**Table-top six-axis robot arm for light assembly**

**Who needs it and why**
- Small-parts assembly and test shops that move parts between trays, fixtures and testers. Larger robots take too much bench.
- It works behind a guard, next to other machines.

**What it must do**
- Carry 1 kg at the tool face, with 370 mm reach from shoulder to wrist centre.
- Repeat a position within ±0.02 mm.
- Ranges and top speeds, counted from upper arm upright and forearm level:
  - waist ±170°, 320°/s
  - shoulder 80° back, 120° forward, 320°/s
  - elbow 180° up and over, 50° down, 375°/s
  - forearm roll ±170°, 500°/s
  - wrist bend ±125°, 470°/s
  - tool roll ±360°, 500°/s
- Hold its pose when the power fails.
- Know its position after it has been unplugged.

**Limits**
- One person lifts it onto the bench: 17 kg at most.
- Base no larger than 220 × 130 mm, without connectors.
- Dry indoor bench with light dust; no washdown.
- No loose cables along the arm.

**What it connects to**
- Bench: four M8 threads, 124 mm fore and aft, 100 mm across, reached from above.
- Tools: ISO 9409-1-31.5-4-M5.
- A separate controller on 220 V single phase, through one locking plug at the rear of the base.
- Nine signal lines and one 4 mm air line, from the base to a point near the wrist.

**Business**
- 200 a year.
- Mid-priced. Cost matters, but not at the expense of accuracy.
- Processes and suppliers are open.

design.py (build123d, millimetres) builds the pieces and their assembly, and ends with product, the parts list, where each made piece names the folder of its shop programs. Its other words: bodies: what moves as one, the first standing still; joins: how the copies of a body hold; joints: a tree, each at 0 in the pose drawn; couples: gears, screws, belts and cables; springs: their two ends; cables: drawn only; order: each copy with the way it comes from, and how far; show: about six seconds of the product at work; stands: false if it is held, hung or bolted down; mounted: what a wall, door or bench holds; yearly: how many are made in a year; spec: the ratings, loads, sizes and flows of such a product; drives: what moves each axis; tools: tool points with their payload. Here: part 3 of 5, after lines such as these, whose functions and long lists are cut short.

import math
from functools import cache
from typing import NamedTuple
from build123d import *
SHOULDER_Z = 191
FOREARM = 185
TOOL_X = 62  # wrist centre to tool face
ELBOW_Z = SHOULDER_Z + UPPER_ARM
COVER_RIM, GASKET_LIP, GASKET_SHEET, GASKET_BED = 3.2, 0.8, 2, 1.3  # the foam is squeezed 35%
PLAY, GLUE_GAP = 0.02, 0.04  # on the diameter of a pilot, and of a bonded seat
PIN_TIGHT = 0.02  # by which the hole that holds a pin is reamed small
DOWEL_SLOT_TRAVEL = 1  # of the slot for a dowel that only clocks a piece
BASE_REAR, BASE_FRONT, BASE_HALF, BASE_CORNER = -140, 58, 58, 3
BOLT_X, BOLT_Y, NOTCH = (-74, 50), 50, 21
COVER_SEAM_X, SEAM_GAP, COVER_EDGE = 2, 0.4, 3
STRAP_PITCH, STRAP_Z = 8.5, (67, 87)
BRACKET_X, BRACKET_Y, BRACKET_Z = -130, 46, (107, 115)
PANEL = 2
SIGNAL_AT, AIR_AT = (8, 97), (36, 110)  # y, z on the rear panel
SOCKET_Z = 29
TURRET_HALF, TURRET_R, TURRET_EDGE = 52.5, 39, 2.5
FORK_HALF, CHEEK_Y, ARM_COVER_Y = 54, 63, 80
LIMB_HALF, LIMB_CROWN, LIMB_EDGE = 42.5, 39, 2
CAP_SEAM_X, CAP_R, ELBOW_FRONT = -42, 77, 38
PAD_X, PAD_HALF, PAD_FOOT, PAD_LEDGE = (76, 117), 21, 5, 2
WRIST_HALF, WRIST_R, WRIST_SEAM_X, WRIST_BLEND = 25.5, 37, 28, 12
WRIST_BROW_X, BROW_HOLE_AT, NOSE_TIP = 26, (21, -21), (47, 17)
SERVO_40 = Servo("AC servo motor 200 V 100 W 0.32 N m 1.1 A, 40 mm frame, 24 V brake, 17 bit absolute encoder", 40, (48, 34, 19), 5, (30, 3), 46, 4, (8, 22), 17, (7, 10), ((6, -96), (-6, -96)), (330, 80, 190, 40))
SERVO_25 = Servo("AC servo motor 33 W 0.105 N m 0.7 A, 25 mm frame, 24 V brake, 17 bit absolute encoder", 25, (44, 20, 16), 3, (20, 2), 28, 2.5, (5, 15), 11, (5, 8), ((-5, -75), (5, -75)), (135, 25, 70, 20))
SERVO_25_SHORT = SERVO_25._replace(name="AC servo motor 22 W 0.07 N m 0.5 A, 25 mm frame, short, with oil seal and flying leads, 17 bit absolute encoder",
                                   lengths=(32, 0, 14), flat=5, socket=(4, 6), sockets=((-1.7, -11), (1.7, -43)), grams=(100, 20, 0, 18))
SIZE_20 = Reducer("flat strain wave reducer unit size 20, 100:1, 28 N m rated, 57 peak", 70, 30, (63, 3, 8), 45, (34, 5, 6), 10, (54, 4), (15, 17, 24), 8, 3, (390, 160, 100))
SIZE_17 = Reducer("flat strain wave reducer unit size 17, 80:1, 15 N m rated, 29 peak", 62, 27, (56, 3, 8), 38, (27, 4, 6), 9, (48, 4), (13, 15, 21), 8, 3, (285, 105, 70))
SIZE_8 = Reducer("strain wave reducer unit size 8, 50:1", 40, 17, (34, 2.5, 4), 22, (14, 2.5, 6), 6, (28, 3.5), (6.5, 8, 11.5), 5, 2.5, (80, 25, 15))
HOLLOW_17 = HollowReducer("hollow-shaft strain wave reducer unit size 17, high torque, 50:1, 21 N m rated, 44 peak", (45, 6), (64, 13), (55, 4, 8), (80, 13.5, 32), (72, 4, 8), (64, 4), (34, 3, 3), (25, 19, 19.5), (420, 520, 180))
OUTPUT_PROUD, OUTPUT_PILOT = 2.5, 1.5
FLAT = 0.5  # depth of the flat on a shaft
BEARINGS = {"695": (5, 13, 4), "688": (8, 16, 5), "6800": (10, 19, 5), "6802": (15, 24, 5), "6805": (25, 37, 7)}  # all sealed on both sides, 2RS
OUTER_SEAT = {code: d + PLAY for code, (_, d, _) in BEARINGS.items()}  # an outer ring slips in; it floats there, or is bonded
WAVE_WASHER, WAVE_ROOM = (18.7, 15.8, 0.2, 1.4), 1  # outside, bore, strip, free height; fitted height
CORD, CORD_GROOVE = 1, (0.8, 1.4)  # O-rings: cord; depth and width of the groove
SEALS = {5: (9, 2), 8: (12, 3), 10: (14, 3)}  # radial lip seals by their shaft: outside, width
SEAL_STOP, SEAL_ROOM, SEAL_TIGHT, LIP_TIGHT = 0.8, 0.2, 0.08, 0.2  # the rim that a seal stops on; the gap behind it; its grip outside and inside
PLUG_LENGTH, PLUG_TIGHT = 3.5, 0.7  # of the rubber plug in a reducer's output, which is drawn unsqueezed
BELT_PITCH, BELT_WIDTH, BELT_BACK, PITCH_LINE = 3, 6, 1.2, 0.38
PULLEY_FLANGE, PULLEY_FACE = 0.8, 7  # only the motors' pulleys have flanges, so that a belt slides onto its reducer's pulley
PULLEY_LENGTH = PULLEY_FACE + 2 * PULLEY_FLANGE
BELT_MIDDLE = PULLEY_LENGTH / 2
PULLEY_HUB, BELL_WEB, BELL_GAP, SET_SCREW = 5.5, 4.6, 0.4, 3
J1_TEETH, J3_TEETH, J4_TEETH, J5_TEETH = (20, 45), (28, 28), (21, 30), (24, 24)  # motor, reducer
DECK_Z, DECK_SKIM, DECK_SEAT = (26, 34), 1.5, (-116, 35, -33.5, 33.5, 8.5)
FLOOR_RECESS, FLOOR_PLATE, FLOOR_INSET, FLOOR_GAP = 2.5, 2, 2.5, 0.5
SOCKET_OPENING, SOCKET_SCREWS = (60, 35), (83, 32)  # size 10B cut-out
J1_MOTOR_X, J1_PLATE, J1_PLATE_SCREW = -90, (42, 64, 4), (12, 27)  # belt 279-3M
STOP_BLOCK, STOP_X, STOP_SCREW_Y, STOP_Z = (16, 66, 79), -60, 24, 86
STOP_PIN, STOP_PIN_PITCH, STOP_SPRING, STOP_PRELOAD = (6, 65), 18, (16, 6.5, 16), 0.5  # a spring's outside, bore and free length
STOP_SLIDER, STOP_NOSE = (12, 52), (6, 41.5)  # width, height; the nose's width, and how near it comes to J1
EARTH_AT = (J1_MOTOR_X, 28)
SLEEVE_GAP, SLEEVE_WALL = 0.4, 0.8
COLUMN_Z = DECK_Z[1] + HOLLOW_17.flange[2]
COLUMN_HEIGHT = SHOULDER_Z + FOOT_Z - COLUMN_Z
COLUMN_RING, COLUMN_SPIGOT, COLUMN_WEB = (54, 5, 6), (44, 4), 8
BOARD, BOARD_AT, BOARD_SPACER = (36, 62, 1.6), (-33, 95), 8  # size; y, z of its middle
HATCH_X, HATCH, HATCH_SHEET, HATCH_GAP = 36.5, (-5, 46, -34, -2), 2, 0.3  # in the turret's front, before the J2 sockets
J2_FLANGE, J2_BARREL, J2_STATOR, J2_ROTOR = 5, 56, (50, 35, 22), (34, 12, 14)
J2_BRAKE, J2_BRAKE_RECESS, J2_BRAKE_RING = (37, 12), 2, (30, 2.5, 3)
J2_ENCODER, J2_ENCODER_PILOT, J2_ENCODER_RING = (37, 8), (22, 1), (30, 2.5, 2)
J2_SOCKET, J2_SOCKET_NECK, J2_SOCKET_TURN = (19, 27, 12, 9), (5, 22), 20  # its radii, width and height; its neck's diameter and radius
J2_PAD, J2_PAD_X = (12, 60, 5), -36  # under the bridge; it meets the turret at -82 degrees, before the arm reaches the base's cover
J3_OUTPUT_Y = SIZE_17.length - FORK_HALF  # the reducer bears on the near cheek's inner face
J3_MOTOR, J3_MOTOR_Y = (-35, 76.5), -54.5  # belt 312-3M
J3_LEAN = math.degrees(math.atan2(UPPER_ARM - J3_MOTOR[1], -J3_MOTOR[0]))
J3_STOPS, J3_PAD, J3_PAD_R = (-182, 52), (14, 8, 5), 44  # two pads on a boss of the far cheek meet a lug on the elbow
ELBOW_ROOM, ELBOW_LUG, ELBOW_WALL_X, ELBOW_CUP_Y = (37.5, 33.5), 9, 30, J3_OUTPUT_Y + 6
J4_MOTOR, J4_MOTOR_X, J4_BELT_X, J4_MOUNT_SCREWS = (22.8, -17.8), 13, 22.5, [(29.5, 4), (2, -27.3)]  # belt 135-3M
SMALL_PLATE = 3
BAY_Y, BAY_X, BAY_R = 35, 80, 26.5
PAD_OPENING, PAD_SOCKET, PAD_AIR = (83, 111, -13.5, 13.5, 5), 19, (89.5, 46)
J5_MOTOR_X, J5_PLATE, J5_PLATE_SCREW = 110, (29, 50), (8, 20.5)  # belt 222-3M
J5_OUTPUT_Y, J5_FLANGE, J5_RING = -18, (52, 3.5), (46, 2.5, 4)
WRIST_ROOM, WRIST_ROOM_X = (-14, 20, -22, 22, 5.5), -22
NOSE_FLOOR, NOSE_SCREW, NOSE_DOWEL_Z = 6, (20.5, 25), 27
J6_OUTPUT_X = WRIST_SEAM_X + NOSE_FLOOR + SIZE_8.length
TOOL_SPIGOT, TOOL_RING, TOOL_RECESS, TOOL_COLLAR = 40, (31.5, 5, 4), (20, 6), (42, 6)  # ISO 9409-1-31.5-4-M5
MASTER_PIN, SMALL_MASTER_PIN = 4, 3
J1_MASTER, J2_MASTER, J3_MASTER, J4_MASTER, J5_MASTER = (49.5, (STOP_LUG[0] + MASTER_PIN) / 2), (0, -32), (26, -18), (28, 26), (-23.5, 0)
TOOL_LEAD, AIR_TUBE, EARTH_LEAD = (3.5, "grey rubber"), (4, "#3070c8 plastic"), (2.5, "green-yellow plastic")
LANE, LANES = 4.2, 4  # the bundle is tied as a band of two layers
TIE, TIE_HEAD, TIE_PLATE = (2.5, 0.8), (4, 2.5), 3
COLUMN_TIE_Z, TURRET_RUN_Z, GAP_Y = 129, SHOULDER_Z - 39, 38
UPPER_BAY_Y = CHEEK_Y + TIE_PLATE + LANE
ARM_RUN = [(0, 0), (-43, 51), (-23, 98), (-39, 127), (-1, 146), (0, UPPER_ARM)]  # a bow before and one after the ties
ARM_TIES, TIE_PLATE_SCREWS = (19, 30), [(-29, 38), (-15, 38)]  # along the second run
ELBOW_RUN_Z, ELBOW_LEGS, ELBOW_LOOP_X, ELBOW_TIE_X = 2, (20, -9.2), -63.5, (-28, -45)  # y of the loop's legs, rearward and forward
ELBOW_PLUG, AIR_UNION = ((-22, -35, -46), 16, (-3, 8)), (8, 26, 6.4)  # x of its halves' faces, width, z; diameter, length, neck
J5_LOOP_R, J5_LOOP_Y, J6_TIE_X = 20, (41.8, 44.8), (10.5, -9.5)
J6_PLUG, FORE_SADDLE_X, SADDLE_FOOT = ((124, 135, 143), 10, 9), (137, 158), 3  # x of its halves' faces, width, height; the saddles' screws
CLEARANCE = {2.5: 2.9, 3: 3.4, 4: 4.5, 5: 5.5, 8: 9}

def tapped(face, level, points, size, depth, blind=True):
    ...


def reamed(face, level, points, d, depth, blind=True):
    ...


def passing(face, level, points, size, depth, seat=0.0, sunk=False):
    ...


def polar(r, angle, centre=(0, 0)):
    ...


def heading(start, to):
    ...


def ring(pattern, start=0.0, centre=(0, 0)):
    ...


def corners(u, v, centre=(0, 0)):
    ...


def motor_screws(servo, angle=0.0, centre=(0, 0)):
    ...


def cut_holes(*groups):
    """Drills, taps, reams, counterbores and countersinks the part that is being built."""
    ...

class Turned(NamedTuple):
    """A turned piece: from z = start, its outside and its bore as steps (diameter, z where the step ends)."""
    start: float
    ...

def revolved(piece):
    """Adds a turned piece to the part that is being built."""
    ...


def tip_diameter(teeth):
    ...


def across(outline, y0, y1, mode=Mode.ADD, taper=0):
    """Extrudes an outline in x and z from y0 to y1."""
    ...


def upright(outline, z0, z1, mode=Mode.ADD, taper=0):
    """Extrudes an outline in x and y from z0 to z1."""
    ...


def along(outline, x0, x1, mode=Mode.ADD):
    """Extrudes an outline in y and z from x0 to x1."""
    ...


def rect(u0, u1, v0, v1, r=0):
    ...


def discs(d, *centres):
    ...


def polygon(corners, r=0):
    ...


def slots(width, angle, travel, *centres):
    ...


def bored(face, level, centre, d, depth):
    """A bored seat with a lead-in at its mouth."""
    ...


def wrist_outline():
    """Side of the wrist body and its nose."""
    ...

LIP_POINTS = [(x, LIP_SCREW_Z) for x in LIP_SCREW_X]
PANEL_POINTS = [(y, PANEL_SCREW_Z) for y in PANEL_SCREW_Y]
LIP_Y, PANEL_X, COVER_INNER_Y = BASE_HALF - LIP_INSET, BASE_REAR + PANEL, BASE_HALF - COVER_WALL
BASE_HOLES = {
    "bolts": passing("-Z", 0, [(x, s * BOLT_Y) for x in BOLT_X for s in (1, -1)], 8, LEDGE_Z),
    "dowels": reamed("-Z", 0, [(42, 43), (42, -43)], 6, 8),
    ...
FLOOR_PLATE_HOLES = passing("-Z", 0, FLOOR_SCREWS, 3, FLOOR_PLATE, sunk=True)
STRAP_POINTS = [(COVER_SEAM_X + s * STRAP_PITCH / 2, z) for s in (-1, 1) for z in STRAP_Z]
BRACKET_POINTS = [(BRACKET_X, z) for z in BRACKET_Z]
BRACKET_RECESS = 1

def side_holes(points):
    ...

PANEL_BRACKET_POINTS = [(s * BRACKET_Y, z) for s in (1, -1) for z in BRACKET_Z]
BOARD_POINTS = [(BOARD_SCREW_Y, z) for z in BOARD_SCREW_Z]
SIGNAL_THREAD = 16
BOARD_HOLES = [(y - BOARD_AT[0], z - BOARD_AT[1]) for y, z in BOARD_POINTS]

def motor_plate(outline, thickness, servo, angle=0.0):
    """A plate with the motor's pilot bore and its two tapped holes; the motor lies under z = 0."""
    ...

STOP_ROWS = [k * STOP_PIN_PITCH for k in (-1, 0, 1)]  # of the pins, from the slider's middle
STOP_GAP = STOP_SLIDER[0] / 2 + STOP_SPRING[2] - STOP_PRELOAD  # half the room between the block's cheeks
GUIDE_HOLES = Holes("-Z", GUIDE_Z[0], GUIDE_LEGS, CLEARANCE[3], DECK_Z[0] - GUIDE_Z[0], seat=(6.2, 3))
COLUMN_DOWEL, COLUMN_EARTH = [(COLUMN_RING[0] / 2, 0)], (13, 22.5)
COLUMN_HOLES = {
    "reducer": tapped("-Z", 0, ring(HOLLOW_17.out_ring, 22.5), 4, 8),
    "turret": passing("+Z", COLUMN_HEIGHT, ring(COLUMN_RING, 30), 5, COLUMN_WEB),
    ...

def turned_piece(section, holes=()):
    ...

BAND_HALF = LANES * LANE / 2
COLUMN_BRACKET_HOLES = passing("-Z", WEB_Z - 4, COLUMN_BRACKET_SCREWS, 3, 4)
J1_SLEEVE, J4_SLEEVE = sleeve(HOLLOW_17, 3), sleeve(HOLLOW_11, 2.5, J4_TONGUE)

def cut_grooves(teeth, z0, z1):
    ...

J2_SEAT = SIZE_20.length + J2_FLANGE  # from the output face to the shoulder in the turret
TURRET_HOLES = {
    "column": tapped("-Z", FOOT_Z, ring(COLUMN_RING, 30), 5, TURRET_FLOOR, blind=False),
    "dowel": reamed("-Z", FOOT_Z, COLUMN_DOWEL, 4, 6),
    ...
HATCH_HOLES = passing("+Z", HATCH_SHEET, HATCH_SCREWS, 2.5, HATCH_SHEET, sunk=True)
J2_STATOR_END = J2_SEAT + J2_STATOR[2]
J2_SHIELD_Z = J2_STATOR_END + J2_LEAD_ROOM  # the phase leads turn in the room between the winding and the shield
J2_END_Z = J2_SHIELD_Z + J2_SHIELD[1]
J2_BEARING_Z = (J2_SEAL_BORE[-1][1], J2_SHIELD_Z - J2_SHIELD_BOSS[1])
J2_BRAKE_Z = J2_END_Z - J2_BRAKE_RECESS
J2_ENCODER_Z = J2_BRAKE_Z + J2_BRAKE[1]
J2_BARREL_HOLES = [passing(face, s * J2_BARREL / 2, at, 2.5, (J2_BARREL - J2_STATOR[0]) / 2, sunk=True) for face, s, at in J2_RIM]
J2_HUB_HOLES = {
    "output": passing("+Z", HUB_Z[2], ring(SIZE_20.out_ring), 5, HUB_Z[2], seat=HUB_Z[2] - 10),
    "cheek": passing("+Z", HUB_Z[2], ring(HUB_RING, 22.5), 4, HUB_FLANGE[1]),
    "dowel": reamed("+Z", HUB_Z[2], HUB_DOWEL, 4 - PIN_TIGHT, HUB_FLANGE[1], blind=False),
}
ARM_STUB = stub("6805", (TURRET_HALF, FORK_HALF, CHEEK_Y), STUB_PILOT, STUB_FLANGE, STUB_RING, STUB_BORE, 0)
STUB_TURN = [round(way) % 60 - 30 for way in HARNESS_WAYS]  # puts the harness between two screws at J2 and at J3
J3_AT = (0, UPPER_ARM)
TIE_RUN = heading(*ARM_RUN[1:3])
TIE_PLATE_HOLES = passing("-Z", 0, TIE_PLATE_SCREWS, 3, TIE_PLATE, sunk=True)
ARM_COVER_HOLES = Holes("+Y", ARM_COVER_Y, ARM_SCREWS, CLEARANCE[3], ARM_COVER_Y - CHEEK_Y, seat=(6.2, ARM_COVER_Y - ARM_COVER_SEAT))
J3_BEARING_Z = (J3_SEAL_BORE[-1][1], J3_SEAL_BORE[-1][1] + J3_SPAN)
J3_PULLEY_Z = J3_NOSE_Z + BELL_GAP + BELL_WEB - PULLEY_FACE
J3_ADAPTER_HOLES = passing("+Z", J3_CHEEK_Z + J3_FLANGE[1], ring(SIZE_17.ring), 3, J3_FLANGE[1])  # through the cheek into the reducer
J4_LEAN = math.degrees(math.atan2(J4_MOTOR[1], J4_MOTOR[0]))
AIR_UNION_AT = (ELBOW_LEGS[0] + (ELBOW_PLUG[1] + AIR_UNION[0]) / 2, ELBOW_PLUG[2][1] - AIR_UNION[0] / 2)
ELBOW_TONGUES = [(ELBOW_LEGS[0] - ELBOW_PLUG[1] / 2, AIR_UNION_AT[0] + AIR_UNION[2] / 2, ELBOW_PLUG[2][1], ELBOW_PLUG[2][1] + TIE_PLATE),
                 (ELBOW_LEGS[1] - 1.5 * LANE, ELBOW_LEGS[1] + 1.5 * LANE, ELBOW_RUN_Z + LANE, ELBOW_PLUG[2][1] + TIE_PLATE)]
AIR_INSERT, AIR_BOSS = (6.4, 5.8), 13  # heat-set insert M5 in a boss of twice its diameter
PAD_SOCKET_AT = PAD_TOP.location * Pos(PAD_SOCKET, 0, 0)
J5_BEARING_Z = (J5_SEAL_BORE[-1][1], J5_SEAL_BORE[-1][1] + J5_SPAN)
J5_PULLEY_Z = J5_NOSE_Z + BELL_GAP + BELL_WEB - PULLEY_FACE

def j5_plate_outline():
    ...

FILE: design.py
def make_j5_motor_plate():
    return motor_plate(j5_plate_outline(), SMALL_PLATE, SERVO_25)


J5_RECESS_Y = J5_OUTPUT_Y - OUTPUT_PILOT
NOSE_DOWELS = [(0, NOSE_DOWEL_Z), (0, -NOSE_DOWEL_Z)]
WRIST_HOLES = {
    "J5 output": passing("+Y", WRIST_ROOM[0], ring(SIZE_8.out_ring), 2.5, WRIST_ROOM[0] - J5_OUTPUT_Y, sunk=True),
    "nose": tapped("+X", WRIST_SEAM_X, corners(*NOSE_SCREW), 3, 7),
    "dowels": reamed("+X", WRIST_SEAM_X, NOSE_DOWELS, 3 - PIN_TIGHT, 5),
    "mastering": reamed("+Y", WRIST_HALF, [J5_MASTER], SMALL_MASTER_PIN, 3),
    "brow": tapped("+Z", WRIST_R, [BROW_HOLE_AT], 2.5, 4),
}
NOSE_HOLES = {
    "body": passing("+X", NOSE_TIP[0], corners(*NOSE_SCREW), 3, NOSE_TIP[0] - WRIST_SEAM_X, seat=NOSE_TIP[0] - WRIST_SEAM_X - 4),
    "reducer": passing("-X", WRIST_SEAM_X, ring(SIZE_8.ring), 2.5, NOSE_FLOOR, seat=2.7),
    "motor": tapped("-X", WRIST_SEAM_X, motor_screws(SERVO_25), 2.5, NOSE_FLOOR, blind=False),
    "dowel": reamed("-X", WRIST_SEAM_X, NOSE_DOWELS[:1], 3, 4),
}
NOSE_SLOT_X = WRIST_SEAM_X + NOSE_HOLES["dowel"].depth


def nose_slot_outline():
    """The upper dowel centres the nose. The lower one only clocks it, in a slot that points at the upper one; in y and z."""
    return slots(NOSE_HOLES["dowel"].d, 90, DOWEL_SLOT_TRAVEL, NOSE_DOWELS[1])


def wrist_part_outline(x0, x1):
    with BuildSketch() as outline:
        add(wrist_outline())
        add(rect(x0, x1, -2 * WRIST_R, 2 * WRIST_R), mode=Mode.INTERSECT)
    return outline.sketch


def make_wrist_body():
    with BuildPart() as wrist:
        across(wrist_part_outline(-2 * WRIST_R, WRIST_SEAM_X), -WRIST_HALF, WRIST_HALF)
        along(rect(*WRIST_ROOM), WRIST_ROOM_X, WRIST_SEAM_X, Mode.SUBTRACT)
        across(discs(SIZE_8.d + 2), -WRIST_HALF, J5_RECESS_Y, Mode.SUBTRACT)
        bored("-Y", J5_RECESS_Y, (0, 0), SIZE_8.out_d + PLAY, OUTPUT_PILOT)
        bored("+Y", WRIST_HALF, (0, 0), OUTER_SEAT["6802"], WRIST_HALF - WRIST_ROOM[1] + 1.5)
        cut_holes(*WRIST_HOLES.values())
    return wrist.part


def make_wrist_nose():
    with BuildPart() as nose:
        across(wrist_part_outline(WRIST_SEAM_X, 2 * WRIST_R), -WRIST_HALF, WRIST_HALF)
        bored("+X", NOSE_TIP[0], (0, 0), SIZE_8.d, NOSE_TIP[0] - WRIST_SEAM_X - NOSE_FLOOR)
        bored("-X", WRIST_SEAM_X, (0, 0), SERVO_25.pilot[0] + PLAY, NOSE_FLOOR)
        cut_holes(*NOSE_HOLES.values())
        along(nose_slot_outline(), WRIST_SEAM_X, NOSE_SLOT_X, Mode.SUBTRACT)
    return nose.part


TOOL_Z = TOOL_X - J6_OUTPUT_X  # from the output face
TOOL_FLANGE = Turned(-OUTPUT_PILOT, [(TOOL_COLLAR[0], TOOL_Z - TOOL_COLLAR[1]), (TOOL_SPIGOT - PLAY, TOOL_Z)],
                     [(SIZE_8.out_d + PLAY, 0), (6, TOOL_Z - TOOL_RECESS[1]), (TOOL_RECESS[0], TOOL_Z)], [(TOOL_SPIGOT - 1.2, TOOL_Z - TOOL_COLLAR[1], TOOL_Z - TOOL_COLLAR[1] + 1.4)])
TOOL_HOLES = {
    "output": passing("+Z", TOOL_Z - TOOL_RECESS[1], ring(SIZE_8.out_ring), 2.5, TOOL_Z - TOOL_RECESS[1], seat=2.6),
    "tool": tapped("+Z", TOOL_Z, ring(TOOL_RING, 45), 5, 8),
    "pin": reamed("+Z", TOOL_Z, [(0, TOOL_RING[0] / 2)], 5, 7),
}


def make_tool_flange():
    return turned_piece(TOOL_FLANGE, TOOL_HOLES)


# ======== Bought parts

def tube(d, bore, z0, z1, mode=Mode.ADD):
    return revolve(Plane.XZ * rect(bore / 2, d / 2, z0, z1), Axis.Z, mode=mode)


def hexagon(flats):
    with BuildSketch() as outline:
        RegularPolygon(flats / 2, 6, major_radius=False)
    return outline.sketch


HEADS = {"ISO4762": {2.5: (4.5, 2.5, 2), 3: (5.5, 3, 2.5), 4: (7, 4, 3), 5: (8.5, 5, 4), 8: (13, 8, 6)},  # diameter, height, key
         "ISO7380": {2.5: (4.7, 1.4, 1.5), 3: (5.7, 1.65, 2)}, "ISO10642": {2.5: (5.6, 1.55, 1.5), 3: (6.7, 1.86, 2)}, "ISO4026": {3: (3, 0, 1.5)}}


@cache
def make_screw(standard, d, length):
    head, high, key = HEADS[standard][d]
    r, top = d / 2, 0 if standard in ("ISO10642", "ISO4026") else high
    with BuildPart() as screw:
        with BuildSketch(Plane.XZ):
            with BuildLine():
                tip = [(0, top), (0, -length), (0.76 * r, -length), (r, 0.24 * r - length)]
                if standard == "ISO7380":
                    Polyline((0.4 * head / 2 + 0.2, top), *tip, (r, 0), (head / 2, 0), (head / 2, 0.15 * high))
                    RadiusArc((head / 2, 0.15 * high), (0.4 * head / 2 + 0.2, top), -0.6 * head)
                else:
                    rim = {"ISO4762": [(r, 0), (head / 2, 0), (head / 2, 0.9 * high), (head / 2 - 0.1 * high, high)], "ISO10642": [(r, r - head / 2), (head / 2, 0)], "ISO4026": [(r, 0)]}
                    Polyline(*tip, *rim[standard], close=True)
            make_face()
        revolve(axis=Axis.Z)
        upright(hexagon(key), top, top - (0.55 * high or 1.5), Mode.SUBTRACT)
    return screw.part


@cache
def make_dowel(d, length):
    return turned_piece(Turned(0, [(d, length)], edge=0.3))

@cache
def make_bearing_ring(code, outer):
    bore, d, width = BEARINGS[code]
    race = bore + 0.32 * (d - bore)
    with BuildPart() as bearing:
        tube(*((d, race + 0.3) if outer else (race, bore)), 0, width)
        chamfer([e for e in bearing.edges().filter_by(GeomType.CIRCLE) if abs(2 * e.radius - (d if outer else bore)) < 0.01], 0.25)
    return bearing.part


def make_o_ring(seat):
    with BuildPart() as o_ring:
        Torus(seat / 2 - CORD_GROOVE[0] + CORD / 2, CORD / 2)
    return o_ring.part


@cache
def make_shaft_seal(shaft):
    """Its lip looks toward the grease at z = 0, and is drawn unstretched."""
    (d, width), r = SEALS[shaft], shaft / 2
    rim, web = (d + SEAL_TIGHT) / 2, 0.7 * width
    with BuildPart() as seal:
        section = [(rim, 0), (rim, width), (r + 0.4, width), (r - LIP_TIGHT / 2, 0.3 * width), (r + 0.5, 0.2 * width), (r + 0.9, web), (rim - 0.6, web), (rim - 0.6, 0)]
        revolve(Plane.XZ * polygon(section), Axis.Z)
    return seal.part


def output_bore(unit):
    """The driver's way to the end screw."""
    return 2 * unit.end_screw + 1.5


@cache
def make_output_plug(d):
    with BuildPart() as plug:
        revolved(Turned(0, [(d + PLUG_TIGHT, PLUG_LENGTH)]))
        tube(d - 3, 0, 0, PLUG_LENGTH - 2, Mode.SUBTRACT)
    return plug.part


def servo_section(servo, relieved=True):
    half, small, large = servo.frame / 2, servo.frame / 20, servo.frame / 8
    with BuildSketch() as outline:
        Rectangle(servo.frame, servo.frame)
        chamfer([v for v in outline.vertices() if v.X * v.Y > 0], small)
        chamfer([v for v in outline.vertices() if v.X * v.Y < -(half - 0.1) ** 2], large + 1)
        if relieved:
            for x, y in motor_screws(servo):
                reach = math.copysign(servo.screw, x)
                add(rect(x - reach, x + 4 * reach, y - reach, y + 4 * reach, servo.screw - 0.1), mode=Mode.SUBTRACT)
    return outline.sketch


def servo_socket(servo, k):
    (high, wide), (y, z) = servo.socket, servo.sockets[k]
    upright(rect(servo.frame / 2 - 1, servo.frame / 2 + high, y - wide / 2 + 0.5, y + wide / 2 - 0.5, 1), z - wide / 2, z + wide / 2)


@cache
def make_servo_case(servo):
    length, bore = servo.lengths[0], servo.shaft[0] + 0.1
    with BuildPart() as case:
        upright(servo_section(servo), 0, -length)
        upright(servo_section(servo, relieved=False), 0, -servo.flange)
        tube(servo.pilot[0] - PLAY, 0, 0, servo.pilot[1])
        tube(bore, 0, -length, servo.pilot[1], Mode.SUBTRACT)
        tube(servo.frame / 2 + 0.6, 0, 5 - length, -servo.flange - 2, Mode.SUBTRACT)
        if not servo.lengths[1]:
            servo_socket(servo, 0)
            tube(SEALS[servo.shaft[0]][0], 0, 0, servo.pilot[1], Mode.SUBTRACT)
        cut_holes(passing("+Z", 0, motor_screws(servo), servo.screw, servo.flange))
    return case.part


@cache
def make_servo_rotor(servo):
    (d, length), (case, brake, _) = servo.shaft, servo.lengths
    with BuildPart() as rotor:
        revolved(Turned(-case - brake - 5, [(d, 5.2 - case), (servo.frame / 2, -servo.flange - 2.2), (d, length)], edge=0.3))
        upright(rect(d / 2 - FLAT, d, -d, d), length - servo.flat, length, Mode.SUBTRACT)
        if not brake:
            cut_holes(servo_end_hole(servo))
    return rotor.part


def servo_end_hole(servo):
    return tapped("+Z", servo.shaft[1], [(0, 0)], SIZE_8.end_screw, 5.5)


@cache
def make_servo_brake(servo):
    top, bottom = -servo.lengths[0], -sum(servo.lengths[:2])
    with BuildPart() as brake:
        upright(servo_section(servo), top, bottom)
        tube(servo.shaft[0] + 0.4, 0, bottom, top, Mode.SUBTRACT)
    return brake.part


@cache
def make_servo_encoder(servo):
    top, bottom = -sum(servo.lengths[:2]), -sum(servo.lengths)
    with BuildPart() as encoder:
        upright(servo_section(servo), top, bottom)
        tube(0.7 * servo.frame, 0, top - 7, top, Mode.SUBTRACT)
        for k in (0, 1) if servo.lengths[1] else (1,):
            servo_socket(servo, k)
    return encoder.part


def flatted_bore(d, z0, z1):
    with BuildSketch() as bore:
        Circle(d / 2 + PLAY / 2)
        add(rect(d / 2 - FLAT + PLAY, d, -d, d), mode=Mode.SUBTRACT)
    upright(bore.sketch, z0, z1, Mode.SUBTRACT)


def reducer_holes(unit):
    """Of the housing, and of the output. Size 20 is bolted through from its output side."""
    size = unit.ring[1]
    through = passing("-Z", OUTPUT_PROUD, ring(unit.ring, 22.5), size, unit.length - OUTPUT_PROUD, seat=3.5)
    housing = through if unit is SIZE_20 else tapped("+Z", unit.length, ring(unit.ring), size, 6.5 if unit is SIZE_8 else 9)
    return housing, tapped("-Z", 0, ring(unit.out_ring), unit.out_ring[1], unit.out_length - (1 if unit is SIZE_8 else 2), blind=False)


@cache
def make_reducer_housing(unit):
    bore = [(unit.out_d + 0.1, unit.out_length - 2), (unit.cavity[0], unit.length)]
    return turned_piece(Turned(OUTPUT_PROUD, [(unit.d - PLAY, unit.length)], bore, edge=0.3), reducer_holes(unit)[:1])


@cache
def make_reducer_output(unit):
    cup, end = unit.cavity[0] - 0.4, unit.length - unit.cavity[1] - 0.5
    section = Turned(0, [(unit.out_d, unit.out_length - 1.8), (cup, end)], [(output_bore(unit), unit.out_length), (cup - 1.6, end)], edge=0.3)
    return turned_piece(section, reducer_holes(unit)[1:])


@cache
def make_wave_generator(unit):
    face, floor, end = unit.cam
    with BuildPart() as cam:
        tube(unit.bore + 7, CLEARANCE[unit.end_screw], face, end)
        tube(unit.cavity[0] - 2.1, unit.bore + 7, floor, end)
        flatted_bore(unit.bore, floor, end)
    return cam.part


def hollow_holes(unit):
    """Of the fixed side, of the output flange and for the sleeve."""
    start, (_, low, high) = 22.5 if unit is HOLLOW_17 else 0, unit.flange
    return (tapped("-Z", 0, ring(unit.ring, start), unit.ring[1], 7), passing("-Z", low, ring(unit.out_ring, start), unit.out_ring[1], high - low),
            tapped("+Z", high + unit.spigot[1], ring(unit.sleeve_ring), unit.sleeve_ring[1], 5.5))


def hollow_cam(unit):
    """Diameter of the wave generator's cam, and the z of its two faces. Drawn round, without its bearing"""
    return unit.pilot[0] - 2, unit.body[1] - 1, unit.flange[2] - 7


def make_hollow_housing(unit):
    d, low, high = hollow_cam(unit)
    steps = [(unit.pilot[0] - PLAY, 0), unit.body, (unit.body[0] - 6, high)]
    return turned_piece(Turned(-unit.pilot[1], steps, [(unit.shaft[0] + 0.1, low - 0.05), (d + 0.1, high)]), hollow_holes(unit)[:1])


def make_hollow_output(unit):
    (d, low, high), top = unit.flange, unit.flange[2] + unit.spigot[1]
    bore = [(unit.body[0] - 5.9, hollow_cam(unit)[2] + 0.05), (unit.shaft[0] + 0.1, high + 0.2), (unit.shaft[1] - 2 * SLEEVE_GAP + PLAY, top)]
    return turned_piece(Turned(low, [(d, high), (unit.spigot[0] - PLAY, top)], bore), hollow_holes(unit)[1:])


def make_hollow_input(unit):
    d, bore, below = unit.shaft
    with BuildPart() as shaft:
        cam, low, high = hollow_cam(unit)
        revolved(Turned(-below, [(d, low), (cam, high), (d, unit.flange[2])], [(bore, unit.flange[2])]))
        for angle in (0, 90):
            upright(Rot(0, 0, angle) * rect(d / 2 - FLAT, d, -d, d), -below, -unit.pilot[1] - 1, Mode.SUBTRACT)
    return shaft.part


def make_j2_stator():
    with BuildPart() as stator:
        tube(J2_STATOR[0], J2_STATOR[1], J2_SEAT, J2_STATOR_END)
    return stator.part


def make_j2_rotor():
    middle = (J2_SEAT + J2_STATOR_END) / 2
    with BuildPart() as rotor:
        tube(J2_ROTOR[0], J2_ROTOR[1] + GLUE_GAP, middle - J2_ROTOR[2] / 2, middle + J2_ROTOR[2] / 2)
    return rotor.part


def make_j2_socket():
    """Its neck is potted in the end shield round the phase leads; its mouth looks along +y."""
    (inner, outer, wide, high), (neck, at) = J2_SOCKET, J2_SOCKET_NECK
    with BuildPart() as socket:
        upright(rect(inner, outer, -wide / 2, wide / 2, 1), J2_END_Z, J2_END_Z + high)
        upright(discs(neck - GLUE_GAP, (at, 0)), J2_SHIELD_Z + 1, J2_END_Z)
    return socket.part


J2_BRAKE_HOLES = passing("+Z", J2_ENCODER_Z, ring(J2_BRAKE_RING, 60), 2.5, J2_BRAKE[1], seat=4.5)
J2_ENCODER_SEATS = tapped("+Z", J2_ENCODER_Z, ring(J2_ENCODER_RING, 90), 2.5, 5)
J2_ENCODER_HOLES = passing("+Z", J2_ENCODER_Z + J2_ENCODER[1], ring(J2_ENCODER_RING, 90), 2.5, J2_ENCODER[1], seat=4)
J2_ENCODER_SOCKET = (J2_ENCODER[0] / 2 - 2, J2_ENCODER[0] / 2 + 7, -5, 5)


def make_j2_brake():
    """It is centred in the end shield and bolted to it, steel on aluminium. A pilot on its back centres the encoder."""
    with BuildPart() as brake:
        tube(J2_BRAKE[0], 13, J2_BRAKE_Z, J2_ENCODER_Z)
        tube(J2_ENCODER_PILOT[0], 13, J2_ENCODER_Z, J2_ENCODER_Z + J2_ENCODER_PILOT[1])
        tube(26, 0, J2_BRAKE_Z + 2, J2_BRAKE_Z + 4, Mode.SUBTRACT)
        cut_holes(J2_BRAKE_HOLES, J2_ENCODER_SEATS)
    return brake.part


def make_j2_brake_disc():
    with BuildPart() as disc:
        tube(12, 0, J2_BRAKE_Z + 0.5, J2_BRAKE_Z + 8)
        tube(25, 0, J2_BRAKE_Z + 2.1, J2_BRAKE_Z + 3.9)
        flatted_bore(8, J2_BRAKE_Z, J2_ENCODER_Z)
    return disc.part


def make_j2_encoder():
    top = J2_ENCODER_Z + J2_ENCODER[1]
    with BuildPart() as encoder:
        tube(J2_ENCODER[0], 0, J2_ENCODER_Z, top)
        tube(J2_ENCODER_PILOT[0] + PLAY, 0, J2_ENCODER_Z, top - 2, Mode.SUBTRACT)
        upright(rect(*J2_ENCODER_SOCKET), J2_ENCODER_Z + 1, top - 1)
        cut_holes(J2_ENCODER_HOLES)
    return encoder.part


def make_j2_encoder_disc():
    with BuildPart() as disc:
        tube(10, 6, J2_ENCODER_Z + 0.5, J2_ENCODER_Z + 5)
        tube(21, 6, J2_ENCODER_Z + 4, J2_ENCODER_Z + 5)
    return disc.part


def pulley_screw_hole(teeth, bore):
    return tapped("+X", tip_diameter(teeth) / 2, [(0, BELT_MIDDLE)], SET_SCREW, (tip_diameter(teeth) - bore) / 2 + 0.6, blind=False)


@cache
def make_pulley(teeth, bore):
    d, top = tip_diameter(teeth), PULLEY_FLANGE + PULLEY_FACE
    with BuildPart() as pulley:
        tube(d, 0, PULLEY_FLANGE, top)
        cut_grooves(teeth, PULLEY_FLANGE, top)
        cut_holes(pulley_screw_hole(teeth, bore))
        for z in (0, top):
            tube(d + 3.5, 0, z, z + PULLEY_FLANGE)
        tube(bore + PLAY, 0, 0, PULLEY_LENGTH, Mode.SUBTRACT)
    return pulley.part


@cache
def make_belt(teeth, span):
    """From the motor's pulley at the origin to the reducer's on +x. Drawn without its teeth"""
    def loop(grow):
        r0, r1 = (tip_diameter(n) / 2 + grow for n in teeth)
        lean = 90 + math.degrees(math.asin((r1 - r0) / span))
        with BuildSketch() as outline:
            with BuildLine():
                ThreePointArc(polar(r0, lean), (-r0, 0), polar(r0, -lean))
                Line(polar(r0, -lean), polar(r1, -lean, (span, 0)))
                ThreePointArc(polar(r1, -lean, (span, 0)), (span + r1, 0), polar(r1, lean, (span, 0)))
                Line(polar(r1, lean, (span, 0)), polar(r0, lean))
            make_face()
        return outline.sketch
    with BuildPart() as belt:
        upright(loop(BELT_BACK), -BELT_WIDTH / 2, BELT_WIDTH / 2)
        upright(loop(0.01), -BELT_WIDTH / 2, BELT_WIDTH / 2, Mode.SUBTRACT)
    return belt.part


@cache
def make_spacer(length):
    with BuildPart() as spacer:
        upright(hexagon(5.5), 0, length)
        cut_holes(spacer_hole(length))
    return spacer.part


def spacer_hole(length):
    return tapped("+Z", length, [(0, 0)], 3, length, blind=False)


@cache
def make_washer(d, bore, thickness):
    with BuildPart() as washer:
        tube(d, bore, 0, thickness)
    return washer.part


def make_wave_washer():
    """Three waves, at their free height about z = 0."""
    d, bore, strip, high = WAVE_WASHER
    with BuildPart(mode=Mode.PRIVATE) as wave:
        for angle in range(0, 121, 10):
            z = (high - strip) / 2 * math.cos(math.radians(3 * angle))
            with BuildSketch(Plane.XZ.rotated((0, 0, angle))):
                add(rect(bore / 2, d / 2, z - strip / 2, z + strip / 2))
        loft()
    with BuildPart() as washer:
        with PolarLocations(0, 3):
            add(wave.part)
    return washer.part


@cache
def make_stop_spring():
    """At its free length, about z = 0."""
    d, bore, length = STOP_SPRING
    with BuildPart() as spring:
        tube(d, bore, -length / 2, length / 2)
    return spring.part


@cache
def make_j3_stop_pad():
    with BuildPart() as pad:
        Box(*J3_PAD)
    return pad.part


def make_stop_pad():
    with BuildPart() as pad:
        upright(centred(*J2_PAD[:2], 2), 0, J2_PAD[2])
    return pad.part


LUG_LENGTH, LUG_SHEET = 14, 0.8
WASHER, LOCK_WASHER, WEDGE_WASHER = (7, 3.2, 0.5), (8, 4.3, 0.5), (7, 3.4, 1.8)


@cache
def make_earth_lug():
    with BuildPart() as lug:
        upright(polygon([(4, 4), (4, -4), (-4, -4), (-7, -2), (-LUG_LENGTH, -2), (-LUG_LENGTH, 2), (-7, 2), (-4, 4)], 1), 0, LUG_SHEET)
        along(rect(-2, 2, 0, 4, 1.5), -LUG_LENGTH, -8)
        tube(4.3, 0, 0, 1, Mode.SUBTRACT)
    return lug.part


SADDLE_HOLE = passing("+Z", SADDLE_FOOT, [(0, 0)], 3, SADDLE_FOOT, sunk=True)


def make_saddle(wide, high):
    """A screw-down mount with its tie drawn round so much; the leads run along x."""
    long, thick = TIE
    with BuildPart() as saddle:
        upright(rect(-9, 5, -5, 5, 2), 0, SADDLE_FOOT)
        along(rect(-wide / 2 - thick, wide / 2 + thick, 1, SADDLE_FOOT + high + thick, thick), -7.5, long - 7.5)
        along(rect(-wide / 2, wide / 2, SADDLE_FOOT, SADDLE_FOOT + high), -7.5, long - 7.5, Mode.SUBTRACT)
        cut_holes(SADDLE_HOLE)
    return saddle.part


def tie(inside, head):
    """A cable tie drawn tight round an outline, about z = 0; its head stands on the middle of that side."""
    wide, thick = TIE
    with BuildSketch() as band:
        add(polygon(inside))
        offset(amount=thick)
        a, b = inside[head], inside[head + 1]
        with Locations(Location(((a[0] + b[0]) / 2, (a[1] + b[1]) / 2), heading(a, b))):
            Rectangle(TIE_HEAD[0], TIE_HEAD[1] + thick, align=(Align.CENTER, Align.MAX))
        add(polygon(inside), mode=Mode.SUBTRACT)
    with BuildPart() as piece:
        upright(band.sketch, -wide / 2, wide / 2)
    return piece.part


def box_corners(u0, u1, v0, v1):
    return [(u0, v0), (u1, v0), (u1, v1), (u0, v1)]


@cache
def make_harness_tie():
    return tie(box_corners(-BAND_HALF, BAND_HALF, -LANE - TIE_PLATE, LANE), 1)


def make_plug_tie():
    (y0, y1, _, top), (low, _), (y, z) = ELBOW_TONGUES[0], ELBOW_PLUG[2], AIR_UNION_AT
    return tie([(y0, low), (y, low), (y1, z - AIR_UNION[2] / 2), (y1, top), (y0, top)], 3)


def make_elbow_tie():
    y0, y1, _, top = ELBOW_TONGUES[1]
    return tie(box_corners(y0, y1, ELBOW_RUN_Z - LANE, top), 2)


def motor_tie(servo, y0, y1, d):
    """Round a motor and the leads that lie on its +x side, from y0 to y1."""
    half, large = servo.frame / 2, servo.frame / 8 + 1
    small = half - motor_screws(servo)[0][0] + servo.screw
    return tie([(half, half - small), (half - small, half), (large - half, half), (-half, half - large), (-half, small - half), (small - half, -half),
                (half - large, -half), (half, large - half), (half + d, y0), (half + d, y1)], 8 if servo.lengths[1] else 1)


def make_j4_motor_tie():
    (y0, _), (y1, _) = SERVO_25.sockets
    return motor_tie(SERVO_25, y0 - 1.5, y1 + 1.5, SERVO_25.socket[0])


@cache
def make_j6_tie():
    return motor_tie(SERVO_25_SHORT, -3, 3, SERVO_25_SHORT.socket[0])


def make_sleeve_tie():
    r = J4_SLEEVE[0].outside[0][0] / 2
    with BuildPart() as piece:
        upright(discs(2 * (r + TIE[1])), -TIE[0] / 2, TIE[0] / 2)
        upright(rect(-r - TIE[1] - TIE_HEAD[1], 0, -TIE_HEAD[0] / 2, TIE_HEAD[0] / 2), -TIE[0] / 2, TIE[0] / 2)
        upright(discs(2 * r), -TIE[0] / 2, TIE[0] / 2, Mode.SUBTRACT)
    return piece.part


def connector_half(faces, wide, high, k):
    """The socket (0) or the plug (1) of an in-line connector that lies along x; the plug's keyed nose sits in the socket."""
    seam, inward = faces[1], math.copysign(4, faces[0] - faces[1])
    nose = polygon([(1 - wide / 2, 1), (wide / 2 - 1, 1), (wide / 2 - 1, high - 3), (wide / 2 - 3, high - 1), (1 - wide / 2, high - 1)])
    with BuildPart() as half:
        along(rect(-wide / 2, wide / 2, 0, high, 0.5), seam, faces[2 * k])
        along(nose, seam, seam + inward, Mode.ADD if k else Mode.SUBTRACT)
    return half.part


def make_elbow_connector(k):
    faces, wide, (low, top) = ELBOW_PLUG
    return connector_half(faces, wide, top - low, k)


def make_j6_connector(k):
    return connector_half(*J6_PLUG, k)


def make_air_union():
    """The tie lies in one of its two necks."""
    (d, length, neck), at = AIR_UNION, ELBOW_TIE_X[0] - AIR_UNION_X
    necks = [(neck, z - TIE[0] / 2 - 0.2, z + TIE[0] / 2 + 0.2) for z in (at, length - at)]
    return turned_piece(Turned(0, [(d - 1, 2), (d, length - 2), (d - 1, length)], [(AIR_TUBE[0], 10), (3, length - 10), (AIR_TUBE[0], length)], necks, 0.3))


# The main connector, size 10B, about the middle of its cut-out; it points to -x
SOCKET_FLANGE, SOCKET_BODY, SOCKET_SEAL = (93, 43, 4), (73, 43), 1.5
SOCKET_END, HOOD_TAPER, HOOD_END, HOOD_NECK = -31, -66, -104, 44
LEVER_PIVOT, HOOD_PIN, LEVER_Y = -21, -36, (37, 39.5)
INSERT, INSERT_BACK = (57, 27), 2
GLAND_END, MAIN_CABLE = -131, 18
SOCKET_HOLES = passing("-X", -SOCKET_SEAL - SOCKET_FLANGE[2], corners(SOCKET_SCREWS[0] / 2, SOCKET_SCREWS[1] / 2), 4, SOCKET_SEAL + SOCKET_FLANGE[2])


def centred(w, h, r):
    return rect(-w / 2, w / 2, -h / 2, h / 2, r)


def make_socket_seal():
    with BuildPart() as seal:
        along(centred(SOCKET_FLANGE[0] + 1, SOCKET_FLANGE[1] + 1, 4), 0, -SOCKET_SEAL)
        along(centred(*SOCKET_OPENING, 4), 0, -SOCKET_SEAL, Mode.SUBTRACT)
        cut_holes(SOCKET_HOLES)
    return seal.part


def make_socket_housing():
    with BuildPart() as housing:
        along(centred(*SOCKET_FLANGE[:2], 4), -SOCKET_SEAL, -SOCKET_SEAL - SOCKET_FLANGE[2])
        along(centred(*SOCKET_BODY, 4), -SOCKET_SEAL, SOCKET_END)
        across(discs(6, (LEVER_PIVOT, 0)), -LEVER_Y[0], LEVER_Y[0])
        along(centred(SOCKET_BODY[0] - 6, SOCKET_BODY[1] - 6, 3), 0, SOCKET_END + 4, Mode.SUBTRACT)
        along(centred(*INSERT, 2), 0, SOCKET_END, Mode.SUBTRACT)
        cut_holes(SOCKET_HOLES)
    return housing.part


def make_socket_insert():
    with BuildPart() as insert:
        along(centred(*INSERT, 2), INSERT_BACK, SOCKET_END - 8)
    return insert.part


def make_hood():
    w, h = SOCKET_BODY
    plan = polygon([(SOCKET_END, w / 2), (HOOD_TAPER, w / 2), (HOOD_END, HOOD_NECK / 2), (HOOD_END, -HOOD_NECK / 2), (HOOD_TAPER, -w / 2), (SOCKET_END, -w / 2)])
    with BuildPart() as hood:
        upright(plan, -h / 2, h / 2)
        fillet([e for e in hood.edges() if e.center().X < SOCKET_END - 1], 2.5)
        across(discs(6, (HOOD_PIN, 0)), -LEVER_Y[1] - 1.5, LEVER_Y[1] + 1.5)
        across(discs(4, (HOOD_PIN, 0)), -LEVER_Y[1] - 2.5, LEVER_Y[1] + 2.5)
        for s in (1, -1):
            for y0, y1 in ((-30, -1), (1, 30)):
                upright(rect(HOOD_TAPER + 3, HOOD_PIN - 6, y0, y1, 1), s * h / 2, s * (h / 2 - 0.8), Mode.SUBTRACT)
            upright(polygon([(HOOD_TAPER - 4, 28), (HOOD_END + 6, 17), (HOOD_END + 6, -17), (HOOD_TAPER - 4, -28)], 2), s * h / 2, s * (h / 2 - 0.5), Mode.SUBTRACT)
        along(centred(w - 6, h - 6, 3), SOCKET_END, HOOD_TAPER, Mode.SUBTRACT)
        along(discs(32), HOOD_TAPER, HOOD_END, Mode.SUBTRACT)
    return hood.part


def make_gland():
    with BuildPart() as gland:
        along(discs(32), HOOD_END + 8, GLAND_END)
        chamfer(gland.faces().sort_by(Axis.X)[0].edges(), 3)
        for x0, x1 in ((0, 4.5), (12, 17)):
            along(Rot(0, 0, 30) * hexagon(36), HOOD_END - x0, HOOD_END - x1)
        along(discs(35), HOOD_END - 8, HOOD_END - 23)
        along(discs(MAIN_CABLE + 0.4), 0, GLAND_END, Mode.SUBTRACT)
    return gland.part


def make_far_lever_arm():
    with BuildPart() as arm:
        with BuildSketch() as outline:
            add(polygon([(-13, 2), (-15, -7), (-26, -8), (-31, 3.5), (-40, 3.5), (-42, -9), (-50, -7), (-47, 7), (-40, 17), (-21, 17)], 2.8))
        across(outline.sketch, LEVER_Y[0], LEVER_Y[1])
        across(discs(7, (LEVER_PIVOT, 0), (-46, -4.5)), LEVER_Y[0], LEVER_Y[1] + 0.8)
    return arm.part


def make_near_lever_arm():
    with BuildPart() as arm:
        add(make_far_lever_arm())
        mirror(about=Plane.XZ, mode=Mode.REPLACE)
    return arm.part


def make_lever_handle():
    with BuildPart() as handle:
        across(polygon([(-38, 17), (-23, 17), (-25, 31), (-35, 31)]), -LEVER_Y[1], LEVER_Y[1])
        along(centred(2 * LEVER_Y[0], 2 * 24, 3), 0, HOOD_END, Mode.SUBTRACT)
        across(polygon([(-35, 26), (-31, 31), (-37, 40), (-41, 39), (-39, 31), (-43, 25)], 0.8), -26, 26)
    return handle.part


# The round signal connector: its panel's face is z = 0
SIGNAL_BACK, SIGNAL_NUT = 11, 2.5


@cache
def make_signal_socket():
    return turned_piece(Turned(-SIGNAL_BACK, [(SIGNAL_THREAD, 0), (22, 2), (19, 5), (17, 12)], edge=0.4))


@cache
def make_signal_nut():
    with BuildPart() as nut:
        upright(hexagon(19), 0, -SIGNAL_NUT)
        tube(SIGNAL_THREAD, 0, -SIGNAL_NUT, 0, Mode.SUBTRACT)
    return nut.part


@cache
def make_signal_cap():
    with BuildPart() as cap:
        revolved(Turned(5.5, [(20.5, 13.5), (22, 15.5)]))
        tube(17, 0, 5.5, 12, Mode.SUBTRACT)
        with PolarLocations(10.6, 16):
            Cylinder(0.9, 13.5, align=(Align.CENTER, Align.CENTER, Align.MIN), mode=Mode.SUBTRACT)
        with BuildSketch() as strap:
            with Locations((-12, 9)):
                Circle(6.5)
                Circle(5, mode=Mode.SUBTRACT)
            add(rect(-9.8, 0, 0, 20), mode=Mode.SUBTRACT)
        across(strap.sketch, -2, 2)
    return cap.part


AIR_THREAD, AIR_BARB = 5, 4


def make_air_nut():
    with BuildPart() as nut:
        upright(hexagon(8), 0, 2.5)
        tube(5, 0, 0, 2.5, Mode.SUBTRACT)
    return nut.part


def make_air_insert():
    with BuildPart() as insert:
        tube(AIR_INSERT[0] + 0.08, 5, -AIR_INSERT[1], 0)
    return insert.part


@cache
def make_air_fitting():
    with BuildPart() as fitting:
        revolved(Turned(-AIR_THREAD - AIR_BARB, [(3.2, -AIR_THREAD), (5, 0), (11, 8.5), (7, 10.5), (10, 12)], [(2, 2), (4, 12)], edge=0.3))
        upright(hexagon(2.5), -1, 2, Mode.SUBTRACT)
    return fitting.part


# ======== Where everything sits

def near(y, at=(0, 0), turn=0.0):
    """A frame on a line across the arm whose z points to -y; its x and y are the link's x and z."""
    return Location(Plane((at[0], y, at[1]), (1, 0, 0), (0, -1, 0))) * Rot(0, 0, turn)


def far(y, at=(0, 0), turn=0.0):
    """The same with z toward +y."""
    return near(y, at, turn) * Rot(180, 0, 0)


def forward(x, at=(0, 0), turn=0.0):
    """A frame along the arm whose z points to +x; its x and y are the link's y and z."""
    return Location(Plane((x, *at), (0, 1, 0), (1, 0, 0))) * Rot(0, 0, turn)


def backward(x, at=(0, 0), turn=0.0):
    return forward(x, at, turn) * Rot(180, 0, 0)


def up(z, turn=0.0):
    return Pos(0, 0, z) * Rot(0, 0, turn)


def down(z, turn=0.0):
    return up(z, turn) * Rot(180, 0, 0)


def on(frame, holes, depth=None):
    return [frame * place for place in holes.places(depth)]


def seats(frame, holes, lift):
    """Screws that pass through `lift` mm of something else into these holes."""
    return on(frame, holes, -lift)


FLOOR, SHOULDER, ELBOW, WRIST = Location(), Pos(0, 0, SHOULDER_Z), Pos(0, 0, ELBOW_Z), Pos(FOREARM, 0, ELBOW_Z)
SOCKET = Pos(BASE_REAR, 0, SOCKET_Z)
PANEL_AT, FLOOR_PLATE_AT = forward(BASE_REAR), up(FLOOR_RECESS - FLOOR_PLATE)
BOARD_PLACE = forward(PANEL_X + BOARD_SPACER, BOARD_AT)
REAR_SIGNAL, PAD_SIGNAL = backward(BASE_REAR, SIGNAL_AT, 30), ELBOW * PAD_SOCKET_AT
REAR_AIR, PAD_AIR_AT = backward(BASE_REAR, AIR_AT), ELBOW * far(PAD_HALF, PAD_AIR)
BRACKETS = [Location(Plane((PANEL_X, s * COVER_INNER_Y, sum(BRACKET_Z) / 2), (0, -s, 0), (1, 0, 0))) for s in (-1, 1)]
STRAPS = [frame(s * COVER_INNER_Y, (COVER_SEAM_X, sum(STRAP_Z) / 2)) for frame, s in ((far, -1), (near, 1))]

J1_UNIT, COLUMN_AT = up(DECK_Z[1]), up(COLUMN_Z)
EARTH_LUGS = [Pos(*EARTH_AT, DECK_Z[1]), COLUMN_AT * Pos(*COLUMN_EARTH, 0) * down(COLUMN_HEIGHT - COLUMN_WEB, 100)]
J1_MOTOR_AT = Pos(J1_MOTOR_X, 0, 0) * down(DECK_Z[0], 180)
J1_MOTOR_PULLEY = J1_MOTOR_AT * up(SERVO_40.pilot[1] + 0.5)
J1_PULLEY_AT = up((J1_MOTOR_PULLEY * up(BELT_MIDDLE)).position.Z - PULLEY_FACE / 2)
J2_UNIT, J2_HUB_AT = SHOULDER * far(-TURRET_HALF), SHOULDER * near(-TURRET_HALF)
WAVE_WASHER_AT, J2_SOCKET_AT, HATCH_AT = J2_UNIT * up(J2_SHIELD_Z + WAVE_ROOM / 2), J2_UNIT * up(0, J2_SOCKET_TURN), SHOULDER * forward(HATCH_X)
J3_UNIT = ELBOW * near(J3_OUTPUT_Y, turn=J3_LEAN)
J3_MOTOR_AT = SHOULDER * near(J3_MOTOR_Y, J3_MOTOR, J3_LEAN)
J3_MOTOR_PULLEY, J3_PULLEY_AT = J3_MOTOR_AT * up(J3_PULLEY_Z - PULLEY_FLANGE - J3_OUTPUT_Y + J3_MOTOR_Y), J3_UNIT * up(J3_PULLEY_Z)
J4_UNIT = ELBOW * forward(ELBOW_FRONT)
J4_MOTOR_AT, J4_MOUNT_AT = ELBOW * forward(J4_MOTOR_X, J4_MOTOR, 180), ELBOW * forward(J4_MOTOR_X)
J4_MOTOR_PULLEY = J4_MOTOR_AT * up(J4_BELT_X - J4_MOTOR_X - BELT_MIDDLE)
J4_PULLEY_AT = ELBOW * forward(J4_BELT_X) * down(PULLEY_FACE / 2, 90)
J4_WASHERS = [ELBOW * backward(J4_MOTOR_X, at) for at in J4_MOUNT_SCREWS]
J5_UNIT = WRIST * near(J5_OUTPUT_Y)
J5_MOTOR_AT = ELBOW * near(-BAY_Y, (J5_MOTOR_X, 0), 180)
J5_MOTOR_PULLEY, J5_PULLEY_AT = J5_MOTOR_AT * up(J5_PULLEY_Z - PULLEY_FLANGE - J5_OUTPUT_Y - BAY_Y), J5_UNIT * up(J5_PULLEY_Z)
J6_UNIT, J6_MOTOR_AT, TOOL_AT = WRIST * backward(J6_OUTPUT_X), WRIST * forward(WRIST_SEAM_X), WRIST * forward(J6_OUTPUT_X)
SERVOS = {"J1": (SERVO_40, J1_MOTOR_AT), "J3": (SERVO_40, J3_MOTOR_AT), "J4": (SERVO_25, J4_MOTOR_AT), "J5": (SERVO_25, J5_MOTOR_AT), "J6": (SERVO_25_SHORT, J6_MOTOR_AT)}
BELTS = {"J1": (J1_TEETH, -J1_MOTOR_X, J1_MOTOR_PULLEY * up(BELT_MIDDLE, 180)),
         "J3": (J3_TEETH, math.dist(J3_MOTOR, J3_AT), J3_MOTOR_PULLEY * up(BELT_MIDDLE)),
         "J4": (J4_TEETH, math.hypot(*J4_MOTOR), J4_MOTOR_PULLEY * up(BELT_MIDDLE, J4_LEAN)),
         "J5": (J5_TEETH, FOREARM - J5_MOTOR_X, J5_MOTOR_PULLEY * up(BELT_MIDDLE, 180))}

ARM_STUBS = [SHOULDER * far(0, turn=STUB_TURN[0]), ELBOW * far(0, turn=STUB_TURN[1])]
WRIST_STUB_AT = WRIST * far(0)
BEARING_PLACES = {"6800": [J2_UNIT * up(z) for z in J2_BEARING_Z],
                  "6805": [frame * up(TURRET_HALF - BEARINGS["6805"][2]) for frame in ARM_STUBS],
                  "688": [J3_UNIT * up(z) for z in J3_BEARING_Z],
                  "695": [J5_UNIT * up(z) for z in J5_BEARING_Z],
                  "6802": [WRIST_STUB_AT * up(WRIST_HALF - BEARINGS["6802"][2])]}
SADDLES = [ELBOW * far(BAY_Y, (x, -J5_LOOP_R)) for x in FORE_SADDLE_X]
J6_PLUG_AT, ELBOW_PLUG_AT = ELBOW * far(BAY_Y + SADDLE_FOOT, (0, -J5_LOOP_R)), ELBOW * Pos(0, ELBOW_LEGS[0], ELBOW_PLUG[2][0])
AIR_UNION_X = (ELBOW_PLUG[0][0] + ELBOW_PLUG[0][2] - AIR_UNION[1]) / 2
TIE_PLATE_AT = SHOULDER * near(CHEEK_Y + TIE_PLATE)
HARNESS_TIES = [up(COLUMN_TIE_Z), *(SHOULDER * near(UPPER_BAY_Y, polar(run, TIE_RUN, ARM_RUN[1]), TIE_RUN - 90) * Rot(-90, 0, 0) for run in ARM_TIES)]

SQUEEZE = (GASKET_SHEET - GASKET_BED) / 2
FORE_COVERS = [ELBOW * near(-LIMB_HALF), ELBOW * far(LIMB_HALF)]
STOP_AT = Pos(STOP_X, 0, STOP_Z)
STOP_SPRINGS = [STOP_AT * far(s * (STOP_GAP + STOP_SLIDER[0] / 2) / 2, (0, z)) for s in (1, -1) for z in STOP_ROWS]


def set_screw(frame, bore, z, length, angle=0.0):
    """Its tip stands on the shaft's flat."""
    return frame * up(z, angle) * Pos(bore / 2 - FLAT + length, 0, 0) * Rot(0, 90, 0)


def end_screw(frame, unit, washer=0.0):
    return [frame * down(unit.cam[0] - washer)]


def servo_screws(*axes):
    return [place for axis in axes for servo, frame in [SERVOS[axis]] for place in on(frame, passing("-Z", -servo.flange, motor_screws(servo), servo.screw, servo.flange))]


def both_sides(points, depth=0.0):
    return [place for holes in side_holes(points) for place in holes.places(depth)]


CAP, BUTTON, SUNK, GRUB = "ISO4762", "ISO7380", "ISO10642", "ISO4026"
HUB_SCREW_Z, BELL_SCREW_Z = PULLEY_FACE + PULLEY_HUB / 2, PULLEY_FACE - BELL_WEB / 2
# All are set with thread locker. Those in reducers, hub and stop are class 12.9; those of the nylon covers take 0.1 N m.
SCREWS = {  # standard, size, length, places
    "Mounting bolt": (CAP, 8, 60, [Pos(BOLT_X[0], -BOLT_Y, 60)]),
    "Floor plate screw": (SUNK, 3, 8, on(FLOOR_PLATE_AT, FLOOR_PLATE_HOLES, 0.05)),
    "Socket screw": (CAP, 4, 12, on(SOCKET, SOCKET_HOLES)),
    "Panel screw": (BUTTON, 3, 8, on(FLOOR, passing("-X", BASE_REAR, PANEL_POINTS, 3, PANEL))),
    "Bracket screw": (BUTTON, 3, 5, on(FLOOR, passing("-X", BASE_REAR, PANEL_BRACKET_POINTS + BOARD_POINTS, 3, PANEL))),
    "Board screw": (BUTTON, 3, 5, on(BOARD_PLACE, passing("+Z", BOARD[2], BOARD_HOLES, 3, BOARD[2]))),
    "Lip screw": (BUTTON, 3, 8, both_sides(LIP_POINTS)),
    "Strap screw": (BUTTON, 3, 6, both_sides(STRAP_POINTS)),
    "Corner screw": (BUTTON, 3, 5, both_sides(BRACKET_POINTS, BRACKET_RECESS)),
    "Earth screw": (CAP, 4, 8, [place * up(LUG_SHEET + LOCK_WASHER[2]) for place in EARTH_LUGS]),
    "Stop screw": (CAP, 8, 20, on(FLOOR, BASE_HOLES["stop block"])),
    "Guide screw": (CAP, 3, 25, on(FLOOR, GUIDE_HOLES)),
    "J1 plate screw": (CAP, 4, 10, seats(FLOOR, BASE_HOLES["motor plate"], J1_PLATE[2])),
    "J1 motor screw": (CAP, 4, 10, servo_screws("J1")),
    "J1 housing screw": (CAP, 4, 14, on(FLOOR, BASE_HOLES["J1 reducer"])),
    "J1 output screw": (CAP, 4, 25, on(J1_UNIT, hollow_holes(HOLLOW_17)[1])),
    "J1 sleeve screw": (CAP, 3, 8, on(J1_UNIT, J1_SLEEVE[1][0])),
    "J1 set screw": (GRUB, 3, 4, [set_screw(J1_MOTOR_PULLEY, 8, BELT_MIDDLE, 4)]),
    "J1 hub set screw": (GRUB, 3, 5, [set_screw(J1_PULLEY_AT, HOLLOW_17.shaft[0], HUB_SCREW_Z, 5, a) for a in (0, 90)]),
    "Column screw": (CAP, 5, 16, [COLUMN_AT * Pos(*p, 0) * down(COLUMN_HEIGHT - COLUMN_WEB) for p in COLUMN_HOLES["turret"].points]),
    "Turret plug": (SUNK, 3, 6, on(SHOULDER, TURRET_HOLES["near plug"], 0.05) + on(SHOULDER, TURRET_HOLES["far plug"], 0.05)),
    "Column bracket screw": (CAP, 3, 10, on(FLOOR, COLUMN_BRACKET_HOLES)),
    "Hatch screw": (SUNK, 2.5, 6, on(HATCH_AT, HATCH_HOLES, 0.05)),
    "J2 shield screw": (SUNK, 2.5, 6, [place for holes in J2_BARREL_HOLES for place in on(J2_UNIT, holes, 0.05)]),
    "J2 brake screw": (CAP, 2.5, 12, on(J2_UNIT, J2_BRAKE_HOLES)),
    "J2 encoder screw": (CAP, 2.5, 8, on(J2_UNIT, J2_ENCODER_HOLES)),
    "J2 housing screw": (CAP, 3, 35, on(J2_UNIT, reducer_holes(SIZE_20)[0])),
    "J2 end screw": (CAP, 3, 10, end_screw(J2_UNIT, SIZE_20, WEDGE_WASHER[2])),
    "J2 output screw": (CAP, 5, 16, on(J2_HUB_AT, J2_HUB_HOLES["output"])),
    "Hub screw": (CAP, 4, 12, on(J2_HUB_AT, J2_HUB_HOLES["cheek"])),
    "Arm stub screw": (CAP, 3, 10, [place for frame in ARM_STUBS for place in on(frame, ARM_STUB[1][0])]),
    "Tie plate screw": (SUNK, 3, 8, on(TIE_PLATE_AT, TIE_PLATE_HOLES, 0.05)),
    "Saddle screw": (SUNK, 3, 8, [frame * SADDLE_HOLE.places(0.05)[0] for frame in SADDLES]),
    "Arm cover screw": (CAP, 3, 12, on(SHOULDER, ARM_COVER_HOLES._replace(face="-Y", level=-ARM_COVER_Y)) + on(SHOULDER, ARM_COVER_HOLES)),
    "J3 housing screw": (CAP, 3, 20, on(J3_UNIT, J3_ADAPTER_HOLES)),
    "J3 end screw": (CAP, 3, 10, end_screw(J3_UNIT, SIZE_17, WEDGE_WASHER[2])),
    "J3 output screw": (CAP, 4, 12, seats(J3_UNIT, reducer_holes(SIZE_17)[1], ELBOW_CUP_Y - J3_OUTPUT_Y)),
    "J3 motor screw": (CAP, 4, 12, servo_screws("J3")),
